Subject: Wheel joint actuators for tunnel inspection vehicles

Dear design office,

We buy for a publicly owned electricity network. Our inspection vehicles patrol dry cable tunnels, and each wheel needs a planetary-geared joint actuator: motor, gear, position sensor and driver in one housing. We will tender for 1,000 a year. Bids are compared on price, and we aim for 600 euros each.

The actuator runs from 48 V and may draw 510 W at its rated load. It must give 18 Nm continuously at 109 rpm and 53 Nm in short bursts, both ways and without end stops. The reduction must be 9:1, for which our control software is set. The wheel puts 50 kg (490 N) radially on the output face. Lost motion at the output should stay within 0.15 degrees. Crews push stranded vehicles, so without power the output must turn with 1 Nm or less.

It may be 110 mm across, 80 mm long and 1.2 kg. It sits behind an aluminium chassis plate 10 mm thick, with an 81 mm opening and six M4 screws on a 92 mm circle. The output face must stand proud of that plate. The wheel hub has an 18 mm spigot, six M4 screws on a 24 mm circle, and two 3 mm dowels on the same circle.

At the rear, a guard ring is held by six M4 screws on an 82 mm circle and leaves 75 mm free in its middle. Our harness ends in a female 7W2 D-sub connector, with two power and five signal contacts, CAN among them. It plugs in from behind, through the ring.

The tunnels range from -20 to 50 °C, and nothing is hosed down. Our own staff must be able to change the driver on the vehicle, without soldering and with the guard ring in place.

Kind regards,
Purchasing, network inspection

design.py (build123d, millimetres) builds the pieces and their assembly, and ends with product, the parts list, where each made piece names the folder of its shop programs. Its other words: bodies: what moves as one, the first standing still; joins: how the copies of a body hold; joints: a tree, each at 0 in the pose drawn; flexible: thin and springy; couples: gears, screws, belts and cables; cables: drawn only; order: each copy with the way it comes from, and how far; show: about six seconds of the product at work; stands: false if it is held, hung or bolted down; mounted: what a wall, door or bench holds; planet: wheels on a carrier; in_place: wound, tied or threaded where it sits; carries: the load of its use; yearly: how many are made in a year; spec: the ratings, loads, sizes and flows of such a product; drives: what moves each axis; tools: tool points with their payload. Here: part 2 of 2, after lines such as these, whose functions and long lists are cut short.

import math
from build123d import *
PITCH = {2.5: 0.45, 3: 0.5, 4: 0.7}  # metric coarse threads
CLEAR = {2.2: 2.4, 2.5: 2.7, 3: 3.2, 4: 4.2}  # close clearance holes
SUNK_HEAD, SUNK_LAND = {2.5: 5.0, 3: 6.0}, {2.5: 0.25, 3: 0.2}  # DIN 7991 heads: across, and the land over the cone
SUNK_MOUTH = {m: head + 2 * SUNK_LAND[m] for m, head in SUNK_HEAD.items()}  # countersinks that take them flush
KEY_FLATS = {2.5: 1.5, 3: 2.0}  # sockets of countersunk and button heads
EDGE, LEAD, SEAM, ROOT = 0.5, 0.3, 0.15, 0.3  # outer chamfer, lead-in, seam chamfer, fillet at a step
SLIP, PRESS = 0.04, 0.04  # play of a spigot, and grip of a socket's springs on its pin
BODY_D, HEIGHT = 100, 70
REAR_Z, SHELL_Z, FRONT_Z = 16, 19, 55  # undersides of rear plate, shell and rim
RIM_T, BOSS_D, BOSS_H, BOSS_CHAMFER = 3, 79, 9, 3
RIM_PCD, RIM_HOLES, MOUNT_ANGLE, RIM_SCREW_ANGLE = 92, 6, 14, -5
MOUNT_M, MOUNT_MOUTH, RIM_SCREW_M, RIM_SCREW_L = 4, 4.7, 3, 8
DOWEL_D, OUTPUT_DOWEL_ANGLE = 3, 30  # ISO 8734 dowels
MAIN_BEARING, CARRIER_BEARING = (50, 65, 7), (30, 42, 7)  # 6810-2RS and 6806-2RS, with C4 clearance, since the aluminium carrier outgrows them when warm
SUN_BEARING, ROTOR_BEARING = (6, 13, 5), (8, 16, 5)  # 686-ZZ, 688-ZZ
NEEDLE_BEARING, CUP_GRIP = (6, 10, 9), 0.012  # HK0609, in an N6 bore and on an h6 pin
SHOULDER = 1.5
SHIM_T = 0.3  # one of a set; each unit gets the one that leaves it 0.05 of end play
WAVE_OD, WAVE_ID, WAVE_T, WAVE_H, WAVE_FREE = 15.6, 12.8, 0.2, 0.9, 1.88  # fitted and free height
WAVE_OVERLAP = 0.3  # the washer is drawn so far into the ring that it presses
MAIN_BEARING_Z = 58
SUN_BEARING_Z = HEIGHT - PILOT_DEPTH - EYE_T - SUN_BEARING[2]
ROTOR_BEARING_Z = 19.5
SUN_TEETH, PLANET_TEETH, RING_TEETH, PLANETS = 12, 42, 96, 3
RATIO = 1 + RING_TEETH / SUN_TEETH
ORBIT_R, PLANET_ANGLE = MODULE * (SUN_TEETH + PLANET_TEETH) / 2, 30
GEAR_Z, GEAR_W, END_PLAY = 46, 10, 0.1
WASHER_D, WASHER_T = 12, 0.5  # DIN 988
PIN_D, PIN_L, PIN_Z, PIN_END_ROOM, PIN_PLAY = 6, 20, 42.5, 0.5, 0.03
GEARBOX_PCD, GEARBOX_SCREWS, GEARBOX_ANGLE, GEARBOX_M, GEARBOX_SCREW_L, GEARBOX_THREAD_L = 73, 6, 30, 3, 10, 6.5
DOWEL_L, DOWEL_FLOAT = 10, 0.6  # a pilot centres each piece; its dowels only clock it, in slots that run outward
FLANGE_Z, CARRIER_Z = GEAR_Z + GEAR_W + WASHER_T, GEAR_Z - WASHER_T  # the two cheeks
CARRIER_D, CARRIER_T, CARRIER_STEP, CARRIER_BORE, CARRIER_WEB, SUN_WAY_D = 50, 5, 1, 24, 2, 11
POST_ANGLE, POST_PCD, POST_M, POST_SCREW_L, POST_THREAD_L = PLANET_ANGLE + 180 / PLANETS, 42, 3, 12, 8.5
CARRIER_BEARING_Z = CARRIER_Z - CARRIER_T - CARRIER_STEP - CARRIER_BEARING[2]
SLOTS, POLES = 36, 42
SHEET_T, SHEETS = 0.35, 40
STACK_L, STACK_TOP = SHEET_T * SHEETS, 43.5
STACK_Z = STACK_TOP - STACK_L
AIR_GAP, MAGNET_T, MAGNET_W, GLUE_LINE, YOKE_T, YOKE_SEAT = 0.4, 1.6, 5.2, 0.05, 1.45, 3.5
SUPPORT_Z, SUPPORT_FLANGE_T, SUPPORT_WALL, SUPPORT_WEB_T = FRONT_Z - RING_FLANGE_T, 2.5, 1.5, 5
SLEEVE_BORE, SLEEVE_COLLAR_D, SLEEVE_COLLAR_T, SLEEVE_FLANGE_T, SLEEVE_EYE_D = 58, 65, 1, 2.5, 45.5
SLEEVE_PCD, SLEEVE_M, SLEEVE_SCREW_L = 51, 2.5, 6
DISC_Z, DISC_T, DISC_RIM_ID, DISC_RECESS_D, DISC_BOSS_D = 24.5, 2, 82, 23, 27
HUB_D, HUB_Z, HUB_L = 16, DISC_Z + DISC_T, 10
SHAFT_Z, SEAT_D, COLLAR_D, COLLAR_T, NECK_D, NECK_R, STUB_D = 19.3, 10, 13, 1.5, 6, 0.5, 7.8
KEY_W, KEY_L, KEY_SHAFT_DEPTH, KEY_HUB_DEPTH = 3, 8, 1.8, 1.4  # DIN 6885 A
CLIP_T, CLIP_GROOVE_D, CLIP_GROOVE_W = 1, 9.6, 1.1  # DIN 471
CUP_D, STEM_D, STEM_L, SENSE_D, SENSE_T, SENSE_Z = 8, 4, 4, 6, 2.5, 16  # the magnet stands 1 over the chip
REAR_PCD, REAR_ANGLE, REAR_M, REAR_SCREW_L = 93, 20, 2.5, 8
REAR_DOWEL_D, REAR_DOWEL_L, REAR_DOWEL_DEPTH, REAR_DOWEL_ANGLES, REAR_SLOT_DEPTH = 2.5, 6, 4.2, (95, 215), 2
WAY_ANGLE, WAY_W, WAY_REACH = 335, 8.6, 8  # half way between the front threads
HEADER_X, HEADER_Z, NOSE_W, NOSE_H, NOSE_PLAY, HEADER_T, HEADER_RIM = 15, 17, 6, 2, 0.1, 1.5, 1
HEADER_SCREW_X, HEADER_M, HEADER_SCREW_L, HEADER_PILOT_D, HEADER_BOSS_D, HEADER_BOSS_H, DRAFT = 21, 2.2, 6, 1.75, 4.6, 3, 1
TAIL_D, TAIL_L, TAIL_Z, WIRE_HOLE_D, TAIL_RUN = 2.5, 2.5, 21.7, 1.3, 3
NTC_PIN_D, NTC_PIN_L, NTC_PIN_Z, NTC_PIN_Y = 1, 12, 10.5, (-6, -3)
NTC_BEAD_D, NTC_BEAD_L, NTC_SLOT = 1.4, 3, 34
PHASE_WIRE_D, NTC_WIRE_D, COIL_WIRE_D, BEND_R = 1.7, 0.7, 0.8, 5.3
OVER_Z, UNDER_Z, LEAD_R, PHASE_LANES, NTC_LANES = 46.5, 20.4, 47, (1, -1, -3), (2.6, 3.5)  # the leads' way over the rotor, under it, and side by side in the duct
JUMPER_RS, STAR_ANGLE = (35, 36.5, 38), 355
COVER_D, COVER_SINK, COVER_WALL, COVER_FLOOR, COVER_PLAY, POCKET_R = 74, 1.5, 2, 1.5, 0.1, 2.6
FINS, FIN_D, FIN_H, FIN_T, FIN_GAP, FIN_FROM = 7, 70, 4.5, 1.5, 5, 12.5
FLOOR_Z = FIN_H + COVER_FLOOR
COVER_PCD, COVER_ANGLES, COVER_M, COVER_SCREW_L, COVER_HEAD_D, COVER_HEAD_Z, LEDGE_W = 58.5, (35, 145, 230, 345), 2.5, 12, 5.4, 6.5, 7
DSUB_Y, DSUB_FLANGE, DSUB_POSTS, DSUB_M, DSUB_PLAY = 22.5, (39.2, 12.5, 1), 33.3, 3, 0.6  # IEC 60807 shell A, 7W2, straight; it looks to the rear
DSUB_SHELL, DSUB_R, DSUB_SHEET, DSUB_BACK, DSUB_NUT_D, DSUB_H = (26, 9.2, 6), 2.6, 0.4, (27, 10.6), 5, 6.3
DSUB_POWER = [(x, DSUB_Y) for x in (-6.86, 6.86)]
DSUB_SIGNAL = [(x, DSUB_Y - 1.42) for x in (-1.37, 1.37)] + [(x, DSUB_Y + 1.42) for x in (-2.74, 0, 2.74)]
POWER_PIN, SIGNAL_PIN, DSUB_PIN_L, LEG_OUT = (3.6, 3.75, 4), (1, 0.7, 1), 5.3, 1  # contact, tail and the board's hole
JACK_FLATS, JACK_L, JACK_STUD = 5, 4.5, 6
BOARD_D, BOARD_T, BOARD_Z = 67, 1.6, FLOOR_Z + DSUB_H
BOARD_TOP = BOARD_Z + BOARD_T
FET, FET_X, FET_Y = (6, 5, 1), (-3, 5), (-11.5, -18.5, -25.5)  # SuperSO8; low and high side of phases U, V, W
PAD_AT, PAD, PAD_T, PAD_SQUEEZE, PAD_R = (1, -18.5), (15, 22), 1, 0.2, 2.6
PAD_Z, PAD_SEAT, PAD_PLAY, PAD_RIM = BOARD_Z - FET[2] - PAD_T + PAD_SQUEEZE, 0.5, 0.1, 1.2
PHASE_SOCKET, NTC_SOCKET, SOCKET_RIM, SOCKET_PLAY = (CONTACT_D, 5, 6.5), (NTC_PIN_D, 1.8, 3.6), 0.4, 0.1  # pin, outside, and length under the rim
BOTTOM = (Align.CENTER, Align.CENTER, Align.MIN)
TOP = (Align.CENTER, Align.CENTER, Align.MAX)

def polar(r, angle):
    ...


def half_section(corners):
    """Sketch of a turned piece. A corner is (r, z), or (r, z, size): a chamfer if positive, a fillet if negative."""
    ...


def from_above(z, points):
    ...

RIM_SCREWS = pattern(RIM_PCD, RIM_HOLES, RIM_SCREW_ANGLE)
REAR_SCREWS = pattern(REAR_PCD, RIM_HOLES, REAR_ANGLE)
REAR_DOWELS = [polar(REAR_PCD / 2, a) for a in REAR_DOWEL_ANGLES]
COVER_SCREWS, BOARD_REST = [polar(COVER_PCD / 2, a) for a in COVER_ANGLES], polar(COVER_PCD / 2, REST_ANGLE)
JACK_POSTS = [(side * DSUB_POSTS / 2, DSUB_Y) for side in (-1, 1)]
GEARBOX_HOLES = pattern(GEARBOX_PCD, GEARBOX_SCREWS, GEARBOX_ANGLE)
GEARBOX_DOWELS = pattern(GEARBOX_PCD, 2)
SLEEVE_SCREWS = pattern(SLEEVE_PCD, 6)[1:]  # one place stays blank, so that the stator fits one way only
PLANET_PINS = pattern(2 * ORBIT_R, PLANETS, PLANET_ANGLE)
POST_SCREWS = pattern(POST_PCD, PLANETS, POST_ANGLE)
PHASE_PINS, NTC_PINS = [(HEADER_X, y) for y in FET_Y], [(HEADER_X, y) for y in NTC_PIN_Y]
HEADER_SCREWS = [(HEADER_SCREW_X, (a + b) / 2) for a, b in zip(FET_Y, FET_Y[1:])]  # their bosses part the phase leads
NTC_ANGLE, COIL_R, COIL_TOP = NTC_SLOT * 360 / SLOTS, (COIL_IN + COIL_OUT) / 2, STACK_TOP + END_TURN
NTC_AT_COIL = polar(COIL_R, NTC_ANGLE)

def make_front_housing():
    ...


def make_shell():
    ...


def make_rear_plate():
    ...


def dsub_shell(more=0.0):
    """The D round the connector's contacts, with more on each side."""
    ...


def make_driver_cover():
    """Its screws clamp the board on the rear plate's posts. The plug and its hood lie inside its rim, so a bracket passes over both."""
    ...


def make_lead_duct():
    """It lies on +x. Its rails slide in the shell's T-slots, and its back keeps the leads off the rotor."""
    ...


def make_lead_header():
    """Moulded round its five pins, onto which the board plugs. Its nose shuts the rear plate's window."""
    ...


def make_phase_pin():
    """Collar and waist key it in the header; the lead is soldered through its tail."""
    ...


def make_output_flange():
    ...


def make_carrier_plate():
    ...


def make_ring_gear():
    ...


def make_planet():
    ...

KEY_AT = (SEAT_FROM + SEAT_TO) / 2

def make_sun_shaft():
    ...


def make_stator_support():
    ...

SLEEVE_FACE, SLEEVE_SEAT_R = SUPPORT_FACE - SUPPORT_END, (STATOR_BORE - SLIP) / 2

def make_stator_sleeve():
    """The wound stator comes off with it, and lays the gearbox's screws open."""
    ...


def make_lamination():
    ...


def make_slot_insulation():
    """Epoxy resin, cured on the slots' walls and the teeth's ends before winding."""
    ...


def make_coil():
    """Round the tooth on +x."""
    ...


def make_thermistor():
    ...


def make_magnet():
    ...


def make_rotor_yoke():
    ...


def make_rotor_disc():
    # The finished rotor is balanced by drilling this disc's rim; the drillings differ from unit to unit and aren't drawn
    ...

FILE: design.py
CUP_L, CUP_BORE = SHAFT_Z - SENSE_Z, SENSE_D + 0.05
CUP_STEM = [((STEM_D - SLIP) / 2, CUP_L + STEM_L, LEAD), ((STEM_D - SLIP) / 2, CUP_L), (CUP_D / 2, CUP_L)]
CUP_POCKET = [(CUP_BORE / 2, 0, LEAD), (CUP_BORE / 2, SENSE_T)]


def make_magnet_cup():
    with BuildPart() as cup:
        revolve(half_section([(0, CUP_L + STEM_L), *CUP_STEM, (CUP_D / 2, 0, SEAM), *CUP_POCKET, (0, SENSE_T)]), Axis.Z)
    return cup.part


SHIM_D, SHIM_BORE = CARRIER_BEARING[1] - 0.6, CARRIER_BEARING[1] - 2 * SHOULDER - 0.6


def ring_of(outer_d, inner_d, height):
    with BuildPart() as ring:
        with BuildSketch():
            Circle(outer_d / 2)
            Circle(inner_d / 2, mode=Mode.SUBTRACT)
        extrude(amount=height)
    return ring.part


def make_bearing_shim():
    return ring_of(SHIM_D, SHIM_BORE, SHIM_T)


# ---- Driver
def make_driver_board():
    holes = ((COVER_SCREWS, CLEAR[COVER_M]), (DSUB_POWER, POWER_PIN[2]), (DSUB_SIGNAL, SIGNAL_PIN[2]), (PHASE_PINS, PHASE_SOCKET[1] + SOCKET_PLAY), (NTC_PINS, NTC_SOCKET[1] + SOCKET_PLAY))
    with BuildPart() as board:
        Cylinder(BOARD_D / 2, BOARD_T, align=BOTTOM)
        for points, d in holes:
            with from_above(BOARD_T, points):
                Hole(d / 2)
    return board.part


def make_thermal_pad():
    with BuildPart() as pad:
        with BuildSketch():
            RectangleRounded(*PAD, PAD_R)
        extrude(amount=PAD_T)
    return pad.part


def make_mosfet():
    with BuildPart() as fet:
        Box(*FET, align=TOP)
    return fet.part


def make_connector():
    """Straight 7W2 with pin contacts, on two threaded spacers; the flange's front lies on z = 0."""
    shell, hollow = dsub_shell(), dsub_shell(-DSUB_SHEET)
    with BuildPart() as connector:
        with BuildSketch():
            with Locations((0, DSUB_Y)):
                RectangleRounded(*DSUB_FLANGE[:2], 1)
        extrude(amount=DSUB_FLANGE[2])
        with BuildSketch():
            add(shell)
            add(hollow, mode=Mode.SUBTRACT)
        extrude(amount=-DSUB_SHELL[2])
        with BuildSketch():
            with Locations((0, DSUB_Y)):
                RectangleRounded(*DSUB_BACK, 2)
            with Locations(*JACK_POSTS):
                Circle(DSUB_NUT_D / 2)
        extrude(amount=DSUB_H)
        with from_above(DSUB_H, JACK_POSTS):
            Hole(DSUB_M / 2)
        for points, (contact, tail, _) in ((DSUB_POWER, POWER_PIN), (DSUB_SIGNAL, SIGNAL_PIN)):
            with from_above(0, points):
                Cylinder(contact / 2, DSUB_PIN_L, align=TOP)
            with from_above(DSUB_H, points):
                Cylinder(tail / 2, BOARD_T + LEG_OUT, align=BOTTOM)
    return connector.part


def make_jack_post():
    with BuildPart() as post:
        with BuildSketch():
            RegularPolygon(JACK_FLATS / 2, 6, major_radius=False, rotation=30)
            Circle(DSUB_M / 2, mode=Mode.SUBTRACT)
        extrude(amount=JACK_L)
        Cylinder(DSUB_M / 2, EDGE, align=BOTTOM)
        Cylinder(DSUB_M / 2, JACK_STUD, align=TOP)
    return post.part


def board_socket(size):
    """A sleeve of contact springs with a flared mouth; its rim lies on the board, at z = 0."""
    pin, outside, length = size
    waist, rim = (pin - PRESS) / 2, outside / 2 + SOCKET_RIM
    with BuildPart() as socket:
        revolve(half_section([(waist, -length), (outside / 2, -length), (outside / 2, 0), (rim, 0), (rim, SOCKET_RIM), (waist, SOCKET_RIM, (outside - pin) / 3)]), Axis.Z)
    return socket.part


# ---- Standard parts
def ball_race(size):
    """Radius of the balls' circle, and their diameter."""
    return (size[0] + size[1]) / 4, (size[1] - size[0]) / 4


def sealed_outer_ring(size):
    (middle, ball), outer, width = ball_race(size), size[1] / 2, size[2]
    land, lip, seal = middle + 0.3 * ball, middle - 0.3 * ball + 0.1, 0.5
    section = half_section([(land, 0), (outer, 0, LEAD), (outer, width, LEAD), (land, width), (land, width - LEAD), (lip, width - LEAD), (lip, width - LEAD - seal),
                            (land, width - LEAD - seal), (land, LEAD + seal), (lip, LEAD + seal), (lip, LEAD), (land, LEAD)])
    with BuildPart() as ring:
        revolve(section, Axis.Z)
        with Locations((0, 0, width / 2)):
            Torus(middle, 0.52 * ball, mode=Mode.SUBTRACT)
    return ring.part


def sealed_inner_ring(size):
    (middle, ball), inner, width = ball_race(size), size[0] / 2, size[2]
    with BuildPart() as ring:
        revolve(half_section([(inner, 0, LEAD), (middle - 0.3 * ball, 0), (middle - 0.3 * ball, width), (inner, width, LEAD)]), Axis.Z)
        with Locations((0, 0, width / 2)):
            Torus(middle, 0.52 * ball, mode=Mode.SUBTRACT)
    return ring.part


def caged_balls(size, count):
    middle, ball = ball_race(size)
    with BuildPart() as balls:
        with BuildSketch(Plane.XZ):
            with Locations((middle, size[2] / 2 + 0.2 * ball)):
                Rectangle(0.35 * ball, 0.8 * ball)
        revolve(axis=Axis.Z)
        with Locations((0, 0, size[2] / 2)), PolarLocations(middle, count):
            Sphere(ball / 2)
    return balls.part


def small_ring(size, outer):
    """Inner ring of a miniature bearing with its raceway, or its outer ring with shields and ball row."""
    bore, outside, width = size
    split, ball = bore / 2 + 0.16 * (outside - bore), 0.2 * (outside - bore)
    section = half_section([(split + 0.05, 0), (outside / 2, 0, LEAD), (outside / 2, width, LEAD), (split + 0.05, width)] if outer
                           else [(bore / 2, 0, SEAM), (split, 0), (split, width), (bore / 2, width, SEAM)])
    with BuildPart() as ring:
        revolve(section, Axis.Z)
        with Locations((0, 0, width / 2)):
            if outer:
                Torus(split + ball / 4, ball / 2)
            else:
                Torus(split + ball / 4, ball / 2 + 0.03, mode=Mode.SUBTRACT)
    return ring.part


NEEDLE_D, NEEDLES, CUP_WALL = 1.5, 12, 0.5


def make_needle_cup():
    bore, outside, width = NEEDLE_BEARING
    with BuildPart() as cup:
        Cylinder(outside / 2, width)
        fillet(cup.edges().filter_by(GeomType.CIRCLE), 0.8 * CUP_WALL)
        Cylinder(outside / 2 - CUP_WALL, width - 2 * CUP_WALL, mode=Mode.SUBTRACT)
        Cylinder(bore / 2 + 0.2 * NEEDLE_D, width, mode=Mode.SUBTRACT)  # the lips keep the cage in
    return cup.part


def make_needles():
    middle, room = (NEEDLE_BEARING[0] + NEEDLE_D) / 2, NEEDLE_BEARING[2] - 2 * CUP_WALL
    with BuildPart() as needles:
        Cylinder(middle + 0.25 * NEEDLE_D, room - 0.2)  # the cage
        Cylinder(middle - 0.2 * NEEDLE_D, room, mode=Mode.SUBTRACT)
        with PolarLocations(middle, NEEDLES):
            Cylinder(NEEDLE_D / 2 - 0.01, room - 0.4 * NEEDLE_D - 0.6)
    return needles.part


def dowel_pin(d, length):
    with BuildPart() as pin:
        Cylinder(d / 2, length, align=BOTTOM)
        chamfer(pin.edges().filter_by(GeomType.CIRCLE), d / 12)
    return pin.part


def socket_screw(m, length, head, flats, socket_depth):
    """head: corners from the shank round to the top. The origin lies where the length is measured from."""
    top = head[-1][1]
    with BuildPart() as screw:
        revolve(half_section([(0, -length), (m / 2, -length, m / 10), *head, (0, top)]), Axis.Z)
        with BuildSketch(Plane.XY.offset(top)):
            RegularPolygon(flats / 2, 6, major_radius=False)
        extrude(amount=-socket_depth, mode=Mode.SUBTRACT)
    return screw.part


def countersunk_screw(m, length):
    r, land = SUNK_HEAD[m] / 2, SUNK_LAND[m]
    return socket_screw(m, length, [(m / 2, m / 2 - r - land), (r, -land), (r, 0)], KEY_FLATS[m], 0.4 * m)


def button_screw(m, length):
    return socket_screw(m, length, [(m / 2, 0), (0.95 * m, 0), (0.95 * m, 0.55 * m, -0.46 * m)], KEY_FLATS[m], 0.35 * m)


def cap_screw(m, length):
    return socket_screw(m, length, [(m / 2, 0), (0.9 * m, 0), (0.9 * m, m, m / 10)], 0.8 * m, 0.55 * m)


def tapping_screw(d, length):
    head_r, head_h = 0.95 * d, 0.83 * d
    with BuildPart() as screw:
        revolve(half_section([(0, -length), (0.1 * d, -length), (d / 2, 0.8 * d - length), (d / 2, 0), (head_r, 0), (head_r, head_h, -0.35 * d), (0, head_h)]), Axis.Z)
        with Locations((0, 0, head_h)), PolarLocations(0, 2, angular_range=180):
            Box(d, 0.2 * d, head_h / 2, align=TOP, mode=Mode.SUBTRACT)
    return screw.part


def make_key():
    with BuildPart() as key:
        with BuildSketch():
            SlotOverall(KEY_L, KEY_W)
        extrude(amount=KEY_W)
        chamfer(key.faces().sort_by(Axis.Z)[0].edges() + key.faces().sort_by(Axis.Z)[-1].edges(), 0.2)
    return key.part


def make_circlip():
    inner, back, lug, gap, lug_w, eye = CLIP_GROOVE_D / 2, 1.8, 3.3, 2.4, 3, 1.5
    across = (gap + lug_w) / 2
    with BuildPart() as clip:
        with BuildSketch():
            with Locations((0, 0.2 * back)):
                Circle(inner + 0.8 * back)
            with Locations((-across, -0.6 * inner), (across, -0.6 * inner)):
                Rectangle(lug_w, inner + lug, align=(Align.CENTER, Align.MAX))
            Circle(inner + lug, mode=Mode.INTERSECT)
            Circle(inner, mode=Mode.SUBTRACT)
            Rectangle(gap, inner + 2 * lug, align=(Align.CENTER, Align.MAX), mode=Mode.SUBTRACT)
            with Locations((0, -math.sqrt((inner + lug - eye) ** 2 - across**2))), GridLocations(2 * across, 0, 2, 1):
                Circle(eye / 2, mode=Mode.SUBTRACT)
        extrude(amount=CLIP_T)
    return clip.part


def make_wave_washer():
    rise = (WAVE_H + WAVE_OVERLAP - WAVE_T) / 2
    rims = [Edge.make_spline([(*polar(d / 2, a), rise + rise * math.cos(math.radians(3 * a))) for a in range(0, 360, 10)], periodic=True) for d in (WAVE_ID, WAVE_OD)]
    with BuildPart() as washer:
        extrude(Face.make_surface_from_curves(*rims), amount=WAVE_T, dir=(0, 0, 1))
    return washer.part


def make_encoder_magnet():
    with BuildPart() as magnet:
        Cylinder(SENSE_D / 2, SENSE_T, align=BOTTOM)
        chamfer(magnet.edges().filter_by(GeomType.CIRCLE), SEAM)
    return magnet.part


NEEDLE_Z = GEAR_Z + GEAR_W / 2
FLIP = (180, 0, 0)

if __name__ == "__main__":
    planet, needle_cup, needles, lamination, coil, magnet = make_planet(), make_needle_cup(), make_needles(), make_lamination(), make_coil(), make_magnet()
    planet_pin, dowel, washer = dowel_pin(PIN_D, PIN_L), dowel_pin(DOWEL_D, DOWEL_L), ring_of(WASHER_D, PIN_D + 0.06, WASHER_T)
    rim_screw, rear_screw, post_screw = countersunk_screw(RIM_SCREW_M, RIM_SCREW_L), countersunk_screw(REAR_M, REAR_SCREW_L), countersunk_screw(POST_M, POST_SCREW_L)
    gearbox_screw, header_screw, cover_screw = button_screw(GEARBOX_M, GEARBOX_SCREW_L), tapping_screw(HEADER_M, HEADER_SCREW_L), cap_screw(COVER_M, COVER_SCREW_L)
    stator_screw, rear_dowel, mosfet, jack_post = button_screw(SLEEVE_M, SLEEVE_SCREW_L), dowel_pin(REAR_DOWEL_D, REAR_DOWEL_L), make_mosfet(), make_jack_post()
    phase_pin, ntc_pin, phase_socket, ntc_socket = make_phase_pin(), dowel_pin(NTC_PIN_D, NTC_PIN_L), board_socket(PHASE_SOCKET), board_socket(NTC_SOCKET)
    planet_turns = [PLANET_ANGLE + 360 * k / PLANETS + 180 / PLANET_TEETH for k in range(PLANETS)]
    assembly = Compound(children=[
        Location((0, 0, FRONT_Z)) * make_front_housing(),  # Front housing-1
        Location((0, 0, SHELL_Z)) * make_shell(),  # Shell-1
        Location((0, 0, REAR_Z)) * make_rear_plate(),  # Rear plate-1
        Location((0, 0, 0)) * make_driver_cover(),  # Driver cover-1
        *[Location((x, y, FRONT_Z + RIM_T)) * rim_screw for x, y in RIM_SCREWS],  # Rim screw
        *[Location((x, y, REAR_Z), FLIP) * rear_screw for x, y in REAR_SCREWS],  # Rear screw
        *[Location((x, y, SHELL_Z + REAR_DOWEL_DEPTH - REAR_DOWEL_L)) * rear_dowel for x, y in REAR_DOWELS],  # Rear dowel
        *[Location((x, y, COVER_HEAD_Z), FLIP) * cover_screw for x, y in COVER_SCREWS],  # Cover screw
        Location((0, 0, FLANGE_Z)) * make_output_flange(),  # Output flange-1
        Location((0, 0, CARRIER_Z)) * make_carrier_plate(),  # Carrier plate-1
        *[Location((x, y, CARRIER_Z - CARRIER_T), FLIP) * post_screw for x, y in POST_SCREWS],  # Carrier screw
        *[Location((x, y, PIN_Z)) * planet_pin for x, y in PLANET_PINS],  # Planet pin
        *[Location((x, y, z)) * washer for z in (GEAR_Z + GEAR_W, CARRIER_Z) for x, y in PLANET_PINS],  # Thrust washer
        *[Location((x, y, GEAR_Z + END_PLAY / 2), (0, 0, turn)) * planet for (x, y), turn in zip(PLANET_PINS, planet_turns)],  # Planet
        *[Location((x, y, NEEDLE_Z)) * needle_cup for x, y in PLANET_PINS],  # Needle bearing cup
        *[Location((x, y, NEEDLE_Z)) * needles for x, y in PLANET_PINS],  # Needle bearing needles
        Location((0, 0, FRONT_Z)) * make_ring_gear(),  # Ring gear-1
        *[Location((x, y, SUPPORT_Z - SUPPORT_FLANGE_T)) * dowel for x, y in GEARBOX_DOWELS],  # Ring dowel
        *[Location((x, y, SUPPORT_Z - SUPPORT_FLANGE_T), FLIP) * gearbox_screw for x, y in GEARBOX_HOLES],  # Gearbox screw
        Location((0, 0, MAIN_BEARING_Z)) * sealed_outer_ring(MAIN_BEARING),  # Main bearing outer ring-1
        Location((0, 0, MAIN_BEARING_Z)) * sealed_inner_ring(MAIN_BEARING),  # Main bearing inner ring-1
        Location((0, 0, MAIN_BEARING_Z)) * caged_balls(MAIN_BEARING, 28),  # Main bearing balls-1
        Location((0, 0, CARRIER_BEARING_Z)) * sealed_outer_ring(CARRIER_BEARING),  # Carrier bearing outer ring-1
        Location((0, 0, CARRIER_BEARING_Z)) * sealed_inner_ring(CARRIER_BEARING),  # Carrier bearing inner ring-1
        Location((0, 0, CARRIER_BEARING_Z)) * caged_balls(CARRIER_BEARING, 22),  # Carrier bearing balls-1
        Location((0, 0, CARRIER_BEARING_Z - SHIM_T)) * make_bearing_shim(),  # Bearing shim-1
        Location((0, 0, SUPPORT_Z)) * make_stator_support(),  # Stator support-1
        Location((0, 0, STACK_Z)) * make_stator_sleeve(),  # Stator sleeve-1
        *[Location((x, y, STACK_Z + SLEEVE_FACE - SLEEVE_FLANGE_T), FLIP) * stator_screw for x, y in SLEEVE_SCREWS],  # Stator screw

        *[Location((0, 0, STACK_Z + k * SHEET_T)) * lamination for k in range(SHEETS)],  # Stator lamination
        Location((0, 0, STACK_Z + STACK_L / 2)) * make_slot_insulation(),  # Slot insulation-1
        *[Location((0, 0, STACK_Z + STACK_L / 2), (0, 0, 360 * k / SLOTS)) * coil for k in range(SLOTS)],  # Stator coil
        Location((*NTC_AT_COIL, COIL_TOP), (0, 0, NTC_ANGLE)) * make_thermistor(),  # Thermistor-1
        Location((0, 0, SHELL_Z), (0, 0, WAY_ANGLE)) * make_lead_duct(),  # Lead duct-1
        Location((0, 0, HEADER_Z)) * make_lead_header(),  # Lead header-1
        *[Location((x, y, HEADER_Z)) * phase_pin for x, y in PHASE_PINS],  # Phase pin
        *[Location((x, y, NTC_PIN_Z)) * ntc_pin for x, y in NTC_PINS],  # Thermistor pin
        *[Location((x, y, REAR_Z + COVER_SINK), FLIP) * header_screw for x, y in HEADER_SCREWS],  # Header screw
        Location((0, 0, SHAFT_Z)) * make_sun_shaft(),  # Sun shaft-1
        Location((0, 0, DISC_Z)) * make_rotor_disc(),  # Rotor disc-1
        Location((0, 0, STACK_Z - YOKE_SEAT)) * make_rotor_yoke(),  # Rotor yoke-1
        *[Location((0, 0, STACK_Z), (0, 0, 360 * k / POLES)) * magnet for k in range(POLES)],  # Rotor magnet
        Location((SEAT_D / 2 - KEY_SHAFT_DEPTH, 0, SHAFT_Z + KEY_AT), (0, 90, 0)) * make_key(),  # Rotor key-1
        Location((0, 0, HUB_Z - CLIP_T)) * make_circlip(),  # Rotor circlip-1
        Location((0, 0, SUN_BEARING_Z)) * small_ring(SUN_BEARING, True),  # Sun bearing outer ring-1
        Location((0, 0, SUN_BEARING_Z)) * small_ring(SUN_BEARING, False),  # Sun bearing inner ring-1
        Location((0, 0, ROTOR_BEARING_Z)) * small_ring(ROTOR_BEARING, True),  # Rotor bearing outer ring-1
        Location((0, 0, ROTOR_BEARING_Z)) * small_ring(ROTOR_BEARING, False),  # Rotor bearing inner ring-1
        Location((0, 0, ROTOR_BEARING_Z - WAVE_H)) * make_wave_washer(),  # Wave washer-1
        Location((0, 0, SENSE_Z)) * make_magnet_cup(),  # Magnet cup-1
        Location((0, 0, SENSE_Z)) * make_encoder_magnet(),  # Encoder magnet-1
        Location((0, 0, BOARD_Z)) * make_driver_board(),  # Driver board-1
        *[Location((x, y, BOARD_Z)) * mosfet for y in FET_Y for x in FET_X],  # MOSFET
        Location((*PAD_AT, PAD_Z)) * make_thermal_pad(),  # Thermal pad-1
        Location((0, 0, FLOOR_Z)) * make_connector(),  # Connector-1
        *[Location((x, y, FIN_H), FLIP) * jack_post for x, y in JACK_POSTS],  # Jack post
        *[Location((x, y, BOARD_TOP)) * phase_socket for x, y in PHASE_PINS],  # Phase socket
        *[Location((x, y, BOARD_TOP)) * ntc_socket for x, y in NTC_PINS],  # Thermistor socket
    ])


def copies(name, count, first=1):
    return [f"{name}-{k}" for k in range(first, first + count)]


def one(*names):
    return [f"{name}-1" for name in names]


def thread(male, m, start, end):
    return {"male": male, "d": m, "pitch": PITCH[m], "from": list(start), "to": list(end)}


def sunk(m, length):
    return {"bought": f"countersunk socket screw DIN7991 M{m}x{length}, 10.9", "material": "alloy steel", "finish": "#45464f steel",
            "threads": [thread(True, m, (0, 0, (m - SUNK_MOUTH[m]) / 2), (0, 0, -length))]}


def cable(d, finish, points):
    return {"d": d, "finish": finish, "through": [["case", list(point), list(way)] for point, way in points]}


def on_way(x, y, z):
    """A point or direction whose x runs out through the duct."""
    return tuple(Vector(x, y, z).rotate(Axis.Z, WAY_ANGLE))


def lead(lane, start_r, pin, tail_d):
    """From the end turns out over the rotor, down the duct, and in under the rotor to its pin in the header."""
    out, inward, bend = on_way(1, 0, 0), on_way(-1, 0, 0), LEAD_R - BEND_R
    way = [(math.sqrt(start_r**2 - lane**2), OVER_Z, out), (bend, OVER_Z, out), (LEAD_R, OVER_Z - BEND_R, DOWN), (LEAD_R, UNDER_Z + BEND_R, DOWN), (bend, UNDER_Z, inward)]
    return [(on_way(x, lane, z), heading) for x, z, heading in way] + [((pin[0] + tail_d / 2 + run, pin[1], TAIL_Z), (-1, 0, 0)) for run in (TAIL_RUN, 0)]


def jumper(lane, r):
    """On the end turns, from a phase's lead round to the star point."""
    first = WAY_ANGLE + math.degrees(math.asin(lane / r))
    angles = [first + (STAR_ANGLE - 360 - first) * k / 6 for k in range(7)]
    return [((*polar(r, a), JUMPER_Z), (*polar(1, a - 90), 0)) for a in angles]


def put(names, way, travel=40):
    return {"put": names, "from": list(way), "travel": travel}


UP, DOWN, JUMPER_Z = (0, 0, 1), (0, 0, -1), COIL_TOP + COIL_WIRE_D / 2
GLOSS, MATT = "#141416 gloss anodised aluminium", "#2e2f33 matt anodised aluminium"
MAIN, CARRIER, NEEDLE = "thin section bearing 50 x 65 x 7, radial, sealed, C4, 6.1 kN", "thin section bearing 30 x 42 x 7, radial, sealed, C4, 2.9 kN", "drawn cup needle bearing HK0609, 6 x 10 x 9"
LAMINATIONS, COILS, MAGNETS = copies("Stator lamination", SHEETS), copies("Stator coil", SLOTS), copies("Rotor magnet", POLES)

product = {
    "name": "Planetary joint actuator, 9:1, 48 V, 100 x 70",
    "yearly": 1000,
    "pieces": {
        "Front housing": {"folder": "front_housing", "material": "aluminium 6061-T6", "finish": GLOSS},
        "Shell": {"folder": "shell", "material": "aluminium 6061-T6", "finish": MATT},
        "Rear plate": {"folder": "rear_plate", "material": "aluminium 6061-T6", "finish": MATT},
        "Driver cover": {"folder": "driver_cover", "material": "aluminium 6061-T6", "finish": MATT},
        "Output flange": {"folder": "output_flange", "material": "aluminium 7075-T6", "finish": GLOSS},
        "Carrier plate": {"folder": "carrier_plate", "material": "aluminium 7075-T6", "finish": "aluminium"},
        "Stator support": {"folder": "stator_support", "material": "aluminium 6061-T6", "finish": "aluminium"},
        "Stator sleeve": {"folder": "stator_sleeve", "material": "aluminium 6061-T6", "finish": "aluminium"},
        "Ring gear": {"folder": "ring_gear", "material": "alloy steel 42CrMo4", "finish": "steel"},
        "Planet": {"folder": "planet", "material": "case-hardening steel 16MnCr5", "finish": "steel"},
        "Sun shaft": {"folder": "sun_shaft", "material": "case-hardening steel 16MnCr5", "finish": "#80828a steel"},
        "Stator lamination": {"folder": "stator_lamination", "material": "electrical steel M270-35A", "finish": "steel"},
        "Rotor disc": {"folder": "rotor_disc", "material": "aluminium 7075-T6", "finish": "aluminium"},
        "Rotor yoke": {"folder": "rotor_yoke", "material": "mild steel S235", "finish": "zinc steel"},
        "Magnet cup": {"folder": "magnet_cup", "material": "brass C360", "finish": "brass"},
        "Bearing shim": {"folder": "bearing_shim", "material": "stainless steel 304", "finish": "stainless steel"},
        "Driver board": {"folder": "driver_board", "material": "FR4", "finish": "green plastic"},
        "Thermal pad": {"folder": "thermal_pad", "material": "silicone", "finish": "#7fa6c9 plastic"},
        "Lead duct": {"folder": "lead_duct", "material": "PBT-GF30 V0", "finish": "black plastic"},
        "Lead header": {"folder": "lead_header", "material": "PBT-GF30 V0", "finish": "black plastic"},
        "Phase pin": {"folder": "phase_pin", "material": "brass C360", "finish": "silver"},
        "Slot insulation": {"bought": "epoxy resin for slot insulation, class H, 0.15 thick", "material": "epoxy resin", "finish": "#2f7d5a plastic", "grams": 2.6},
        "Stator coil": {"bought": "enamelled copper winding wire 0.8 mm, class 220, 7 turns", "material": "copper", "finish": "copper", "grams": 1.4},
        "Rotor magnet": {"bought": "neodymium arc magnet N45SH, 14 x 5.2 x 1.6", "material": "neodymium", "finish": "nickel", "grams": 0.88},
        "Encoder magnet": {"bought": "MAGNET 6x2.5"},
        "Thermistor": {"bought": "NTC thermistor 10 k, B 3950, epoxy bead", "material": "epoxy", "finish": "black plastic", "grams": 0.05},
        "Main bearing outer ring": {"bought": MAIN, "material": "bearing steel", "finish": "ground steel", "grams": 24.5},
        "Main bearing inner ring": {"bought": MAIN, "material": "bearing steel", "finish": "ground steel", "grams": 20.7},
        "Main bearing balls": {"bought": MAIN, "material": "steel balls in a brass cage", "finish": "brass", "grams": 6.9},
        "Carrier bearing outer ring": {"bought": CARRIER, "material": "bearing steel", "finish": "ground steel", "grams": 12.5},
        "Carrier bearing inner ring": {"bought": CARRIER, "material": "bearing steel", "finish": "ground steel", "grams": 10.2},
        "Carrier bearing balls": {"bought": CARRIER, "material": "steel balls in a brass cage", "finish": "brass", "grams": 2.8},
        "Sun bearing outer ring": {"bought": "BEARING 686"},
        "Sun bearing inner ring": {"bought": "BEARING 686"},
        "Rotor bearing outer ring": {"bought": "BEARING 688"},
        "Rotor bearing inner ring": {"bought": "BEARING 688"},
        "Needle bearing cup": {"bought": NEEDLE, "material": "case-hardened sheet steel", "finish": "bright steel", "grams": 1.38},
        "Needle bearing needles": {"bought": NEEDLE, "material": "bearing steel 100Cr6 needles in a steel cage", "finish": "bright steel", "grams": 1.12},
        "Planet pin": {"bought": "hardened and ground dowel pin 6 h6 x 20, steel 100Cr6", "material": "hardened steel, 60 HRC", "finish": "ground steel", "grams": 4.44},
        "Ring dowel": {"bought": "hardened dowel pin 3 m6 x 10, steel, ISO 8734", "material": "hardened steel, 60 HRC", "finish": "ground steel", "grams": 0.55},
        "Rear dowel": {"bought": "hardened dowel pin 2.5 m6 x 6, steel, ISO 8734", "material": "hardened steel, 60 HRC", "finish": "ground steel", "grams": 0.23},
        "Thrust washer": {"bought": "shim ring 6 x 12 x 0.5, steel, DIN 988", "material": "steel strip, cold rolled", "finish": "steel", "grams": 0.333},
        "Rotor key": {"bought": "parallel key DIN6885 A 3 x 3 x 8, steel C45", "material": "steel C45", "finish": "bright steel", "grams": 0.52},
        "Rotor circlip": {"bought": "shaft circlip DIN 471 10 x 1, groove 9.6 x 1.1", "material": "spring steel", "finish": "blackened spring steel", "grams": 0.427, "flexible": True},
        "Wave washer": {"bought": f"wave spring washer for a 16 mm bearing, {WAVE_OD} x {WAVE_ID} x {WAVE_T}, {WAVE_FREE} free, 20 N at {WAVE_H}", "material": "spring steel", "finish": "bright steel", "grams": 0.098, "flexible": True},
        # Each screw is set with medium thread locker, and gears and needles run in grease; neither is drawn
        "Rim screw": sunk(RIM_SCREW_M, RIM_SCREW_L),
        "Rear screw": sunk(REAR_M, REAR_SCREW_L),
        "Carrier screw": sunk(POST_M, POST_SCREW_L),
        "Gearbox screw": {"bought": f"ISO7380 M{GEARBOX_M}x{GEARBOX_SCREW_L}"},
        "Stator screw": {"bought": f"ISO7380 M{SLEEVE_M}x{SLEEVE_SCREW_L}"},
        "Header screw": {"bought": f"TAPPING {HEADER_M}x{HEADER_SCREW_L}"},
        "Cover screw": {"bought": f"ISO4762 M{COVER_M}x{COVER_SCREW_L}"},
        "MOSFET": {"bought": "power MOSFET BSC040N10NS5, 100 V, 4 milliohm, SuperSO8", "material": "epoxy on copper", "finish": "black plastic", "grams": 0.12},
        "Connector": {"bought": "D-sub 7W2 combination connector, straight, with M3 spacers, 2 x 40 A and 5 signal contacts", "material": "steel shell, PBT, brass contacts", "finish": "nickel", "grams": 12,
                      "threads": [thread(False, DSUB_M, (x, y, 0), (x, y, DSUB_H)) for x, y in JACK_POSTS]},
        "Jack post": {"bought": "D-sub jack post M3, 4.5 + 6, 5 across flats", "material": "brass", "finish": "nickel", "grams": 0.9, "threads": [thread(True, DSUB_M, (0, 0, 0), (0, 0, -JACK_STUD))]},
        "Phase socket": {"bought": "high-current board socket for a 3 mm pin, 5 x 6.5, 60 A", "material": "copper alloy", "finish": "silver", "grams": 0.6},
        "Thermistor pin": {"bought": "contact pin 1 x 12, gold plated", "material": "brass", "finish": "gold", "grams": 0.08},
        "Thermistor socket": {"bought": "board socket for a 1 mm pin, 1.8 x 3.6, gold plated", "material": "brass", "finish": "gold", "grams": 0.06},
    },
    "bodies": {  # balls and needles go with their outer rings, though they roll round between the two
        "case": one("Front housing", "Shell", "Rear plate"),
        "output": one("Output flange", "Carrier plate", "Main bearing inner ring", "Carrier bearing inner ring", "Sun bearing outer ring")
        + copies("Carrier screw", PLANETS) + copies("Planet pin", PLANETS) + copies("Thrust washer", 2 * PLANETS),
        "rotor": one("Sun shaft", "Rotor disc", "Rotor yoke", "Rotor key", "Rotor circlip", "Sun bearing inner ring", "Rotor bearing inner ring", "Magnet cup", "Encoder magnet") + MAGNETS,
        **{f"planet {k}": [f"Planet-{k}", f"Needle bearing cup-{k}", f"Needle bearing needles-{k}"] for k in (1, 2, 3)},
    },
    "joins": [
        *[[name, "Output flange-1", "press"] for name in copies("Planet pin", PLANETS) + one("Sun bearing outer ring")],
        *[[name, "Front housing-1", "press"] for name in copies("Ring dowel", 2)],
        *[[name, "Shell-1", "press"] for name in copies("Rear dowel", 2)],
        *[[f"Needle bearing cup-{k}", f"Planet-{k}", "press"] for k in (1, 2, 3)],
        # Thin rings would lose their clearance on a tight seat, so they are set in retaining compound
        ["Main bearing inner ring-1", "Output flange-1", "glue"],
        ["Main bearing outer ring-1", "Front housing-1", "glue"],
        ["Carrier bearing inner ring-1", "Carrier plate-1", "glue"],
        ["Rotor bearing inner ring-1", "Sun shaft-1", "press"],
        ["Rotor circlip-1", "Sun shaft-1", "snap"],
        ["Rotor disc-1", "Sun shaft-1", "press"],
        ["Rotor yoke-1", "Rotor disc-1", "glue"],
        *[[name, "Rotor yoke-1", "glue"] for name in MAGNETS],
        ["Magnet cup-1", "Sun shaft-1", "glue"],
        ["Encoder magnet-1", "Magnet cup-1", "glue"],
        # The stack is baked from bonding-varnished sheet and counted to its height, and its whole bore is glued and keyed on the sleeve
        *[[sheet, under, "glue"] for sheet, under in zip(LAMINATIONS, ["Stator sleeve-1", *LAMINATIONS])],
        ["Slot insulation-1", LAMINATIONS[0], "glue"],
        *[[name, "Slot insulation-1", "tie"] for name in COILS],
        ["Thermistor-1", COILS[NTC_SLOT], "glue"],
        *[["Lead header-1", name, "overmould"] for name in copies("Phase pin", 3) + copies("Thermistor pin", 2)],
        *[[name, "Driver board-1", "solder"] for name in copies("MOSFET", 6) + one("Connector") + copies("Phase socket", 3) + copies("Thermistor socket", 2)],
    ],
    "joints": [
        {"name": "output", "type": "hinge", "on": "case", "moves": "output", "at": [0, 0, MAIN_BEARING_Z], "axis": UP},
        {"name": "rotor", "type": "hinge", "on": "case", "moves": "rotor", "at": [0, 0, ROTOR_BEARING_Z], "axis": UP},
        *[{"name": f"planet {k}", "type": "hinge", "on": "output", "moves": f"planet {k}", "at": [x, y, GEAR_Z], "axis": UP} for k, (x, y) in enumerate(PLANET_PINS, 1)],
    ],
    "couples": [
        {"follows": "rotor", "drive": "output", "ratio": RATIO, "between": ["Sun shaft-1", "Planet-1"], "planet": True},
        *[{"follows": f"planet {k}", "drive": "output", "ratio": -RING_TEETH / PLANET_TEETH, "between": [f"Planet-{k}", "Ring gear-1"], "planet": True} for k in (1, 2, 3)],
    ],
    # Rated torque loses about 50 W in the winding, and holds with the rim bolted to a metal chassis; in free air the thermistors cut it to about 12 N m
    "drives": [{"joint": "output", "by": [COILS[0], MAGNETS[0]], "rated": 18, "peak": 53, "speed": 654, "brake": False}],
    "tools": [{"on": "Output flange-1", "at": [0, 0, HEIGHT], "payload_kg": 50}],  # the rated radial load on the output, as a wheel's share of a vehicle
    # Rails: 48 V from the connector's two power contacts, 10.6 A rated and 32 A at most, to the three half bridges;
    # 12 V, 0.3 A (LM5164) for the gate drivers; 5 V, 0.3 A (LMR16006) for the isolated CAN port; 3.3 V, 0.15 A (AP2112) for the logic.
    # Link: 30 ceramics of 10 uF, 100 V (90 uF at 48 V) share up to 18 A of ripple at 40 kHz; an SMCJ54A holds surges under 87 V.
    # Motor: six MOSFETs, through three 60 A sockets, the header's pins and PTFE leads of 1 mm2; 9.6 A rms at rated torque, 28 A rms (40 A crest) at peak.
    # Thermistors: the controller's ADC; the winding's through two leads and the header's small pins, the bridge's on the board.
    # Encoder: on the board under the rotor's magnet, on SPI. CAN and UART: the connector's five signal contacts.
    # There is no brake, fan or stop button; the vehicle's fuse and contactor cut the 48 V. Braking feeds the battery;
    # without one, the controller shorts the winding through the low MOSFETs once the link passes 56 V.
    "cables": [
        *[cable(PHASE_WIRE_D, f"{colour} plastic", lead(lane, r, pin, TAIL_D)) for lane, r, pin, colour in zip(PHASE_LANES, JUMPER_RS, PHASE_PINS, ("red", "yellow", "blue"))],
        *[cable(NTC_WIRE_D, "white plastic", lead(lane, COIL_R, pin, NTC_PIN_D)) for lane, pin in zip(NTC_LANES, NTC_PINS)],
        *[cable(COIL_WIRE_D, "copper", jumper(lane, r)) for lane, r in zip(PHASE_LANES, JUMPER_RS)],
        cable(COIL_WIRE_D, "copper", [((*polar(r, STAR_ANGLE), JUMPER_Z), (*polar(1, STAR_ANGLE), 0)) for r in JUMPER_RS[::2]]),  # the star point
    ],
    "order": [
        put(one("Front housing"), UP),
        put(copies("Ring dowel", 2), DOWN),
        {"group": "carrier", "steps": [
            put(one("Output flange"), UP),
            put(one("Sun bearing outer ring", "Sun bearing inner ring"), DOWN),
            put(copies("Planet pin", PLANETS), DOWN),
            put(copies("Thrust washer", PLANETS), DOWN),
            *[step for k in (1, 2, 3) for step in (
                {"group": f"planet {k}", "steps": [put([f"Planet-{k}"], UP), put([f"Needle bearing cup-{k}", f"Needle bearing needles-{k}"], UP)]}, put([f"@planet {k}"], DOWN))],
            put(copies("Thrust washer", PLANETS, PLANETS + 1), DOWN),
            put(one("Carrier plate"), DOWN),
            put(copies("Carrier screw", PLANETS), DOWN),
            put(one("Main bearing outer ring", "Main bearing inner ring", "Main bearing balls"), UP),
            put(one("Carrier bearing outer ring", "Carrier bearing inner ring", "Carrier bearing balls"), DOWN)]},
        put(["@carrier"], DOWN),
        put(one("Ring gear"), DOWN),
        put(one("Bearing shim"), DOWN),
        put(one("Stator support"), DOWN),
        put(copies("Gearbox screw", GEARBOX_SCREWS), DOWN),
        {"group": "shell", "steps": [put(one("Shell"), UP), put(copies("Rear dowel", 2), DOWN)]},
        put(["@shell"], DOWN),
        put(copies("Rim screw", RIM_HOLES), UP),
        {"group": "stator", "steps": [
            put(one("Stator sleeve"), UP),
            *[put([sheet], UP, 20) for sheet in LAMINATIONS],
            {"put": one("Slot insulation"), "in_place": "poured"},
            *[{"put": COILS[k::2], "in_place": "wound"} for k in (0, 1)],
            put(one("Thermistor"), UP, 5)]},
        put(["@stator"], DOWN),
        put(copies("Stator screw", len(SLEEVE_SCREWS)), DOWN),
        put(one("Lead duct"), DOWN),  # along the leads, which lie in the shell's T-slots
        {"group": "rotor", "steps": [
            put(one("Sun shaft"), UP),
            put(one("Rotor key"), (1, 0, 0), 10),
            {"group": "bell", "steps": [put(one("Rotor disc"), UP), put(one("Rotor yoke"), UP), put(MAGNETS, UP)]},
            put(["@bell"], DOWN, 70),
            put(one("Rotor circlip"), DOWN),
            put(one("Rotor bearing outer ring", "Rotor bearing inner ring"), DOWN)]},
        put(["@rotor"], DOWN, 60),  # on a guided spindle in the shaft's thread, against the magnets' pull, and turned until the sun meshes
        {"group": "header", "steps": [put(copies("Phase pin", 3) + copies("Thermistor pin", 2), UP), put(one("Lead header"), UP)]},
        put(["@header"], DOWN),  # soldered in the open to the folded leads, which carry it until its screws draw it into the rear plate
        put(one("Wave washer"), DOWN),
        put(one("Rear plate"), DOWN),
        put(copies("Rear screw", RIM_HOLES) + copies("Header screw", 2), DOWN),
        put(one("Magnet cup"), DOWN),
        put(one("Encoder magnet"), DOWN),
        {"group": "board", "steps": [put(one("Driver board"), UP), put(copies("MOSFET", 6) + one("Connector"), DOWN), put(copies("Phase socket", 3) + copies("Thermistor socket", 2), UP)]},
        put(["@board"], DOWN),
        {"group": "cover", "steps": [put(one("Driver cover"), UP), put(one("Thermal pad"), UP)]},
        put(["@cover"], DOWN),
        put(copies("Cover screw", 4), DOWN),
        put(copies("Jack post", 2), DOWN),
    ],
    "show": [{"move": {"output": 90}, "seconds": 1.2}, {"move": {"output": -60}, "seconds": 1.5}, {"move": {"output": 360}, "seconds": 3.3, "steady": True}],
    "carries": [{"on": ["Output flange-1"], "newtons": 490, "way": [1, 0, 0]}],
    "mounted": ["Shell-1"],  # by six M4 in blind threads that end 9 below the rim's face
    "stands": False,
    "spec": {"size": [BODY_D, BODY_D, HEIGHT], "grams": 1060, "volts": 48, "watts": 510,
             "mates": [["Output flange-1", "PCD 24"], ["Shell-1", "PCD 92"], ["Rear plate-1", "PCD 82"]],
             "loads": [{"joint": "output", "newton_metres": 53}]},
}
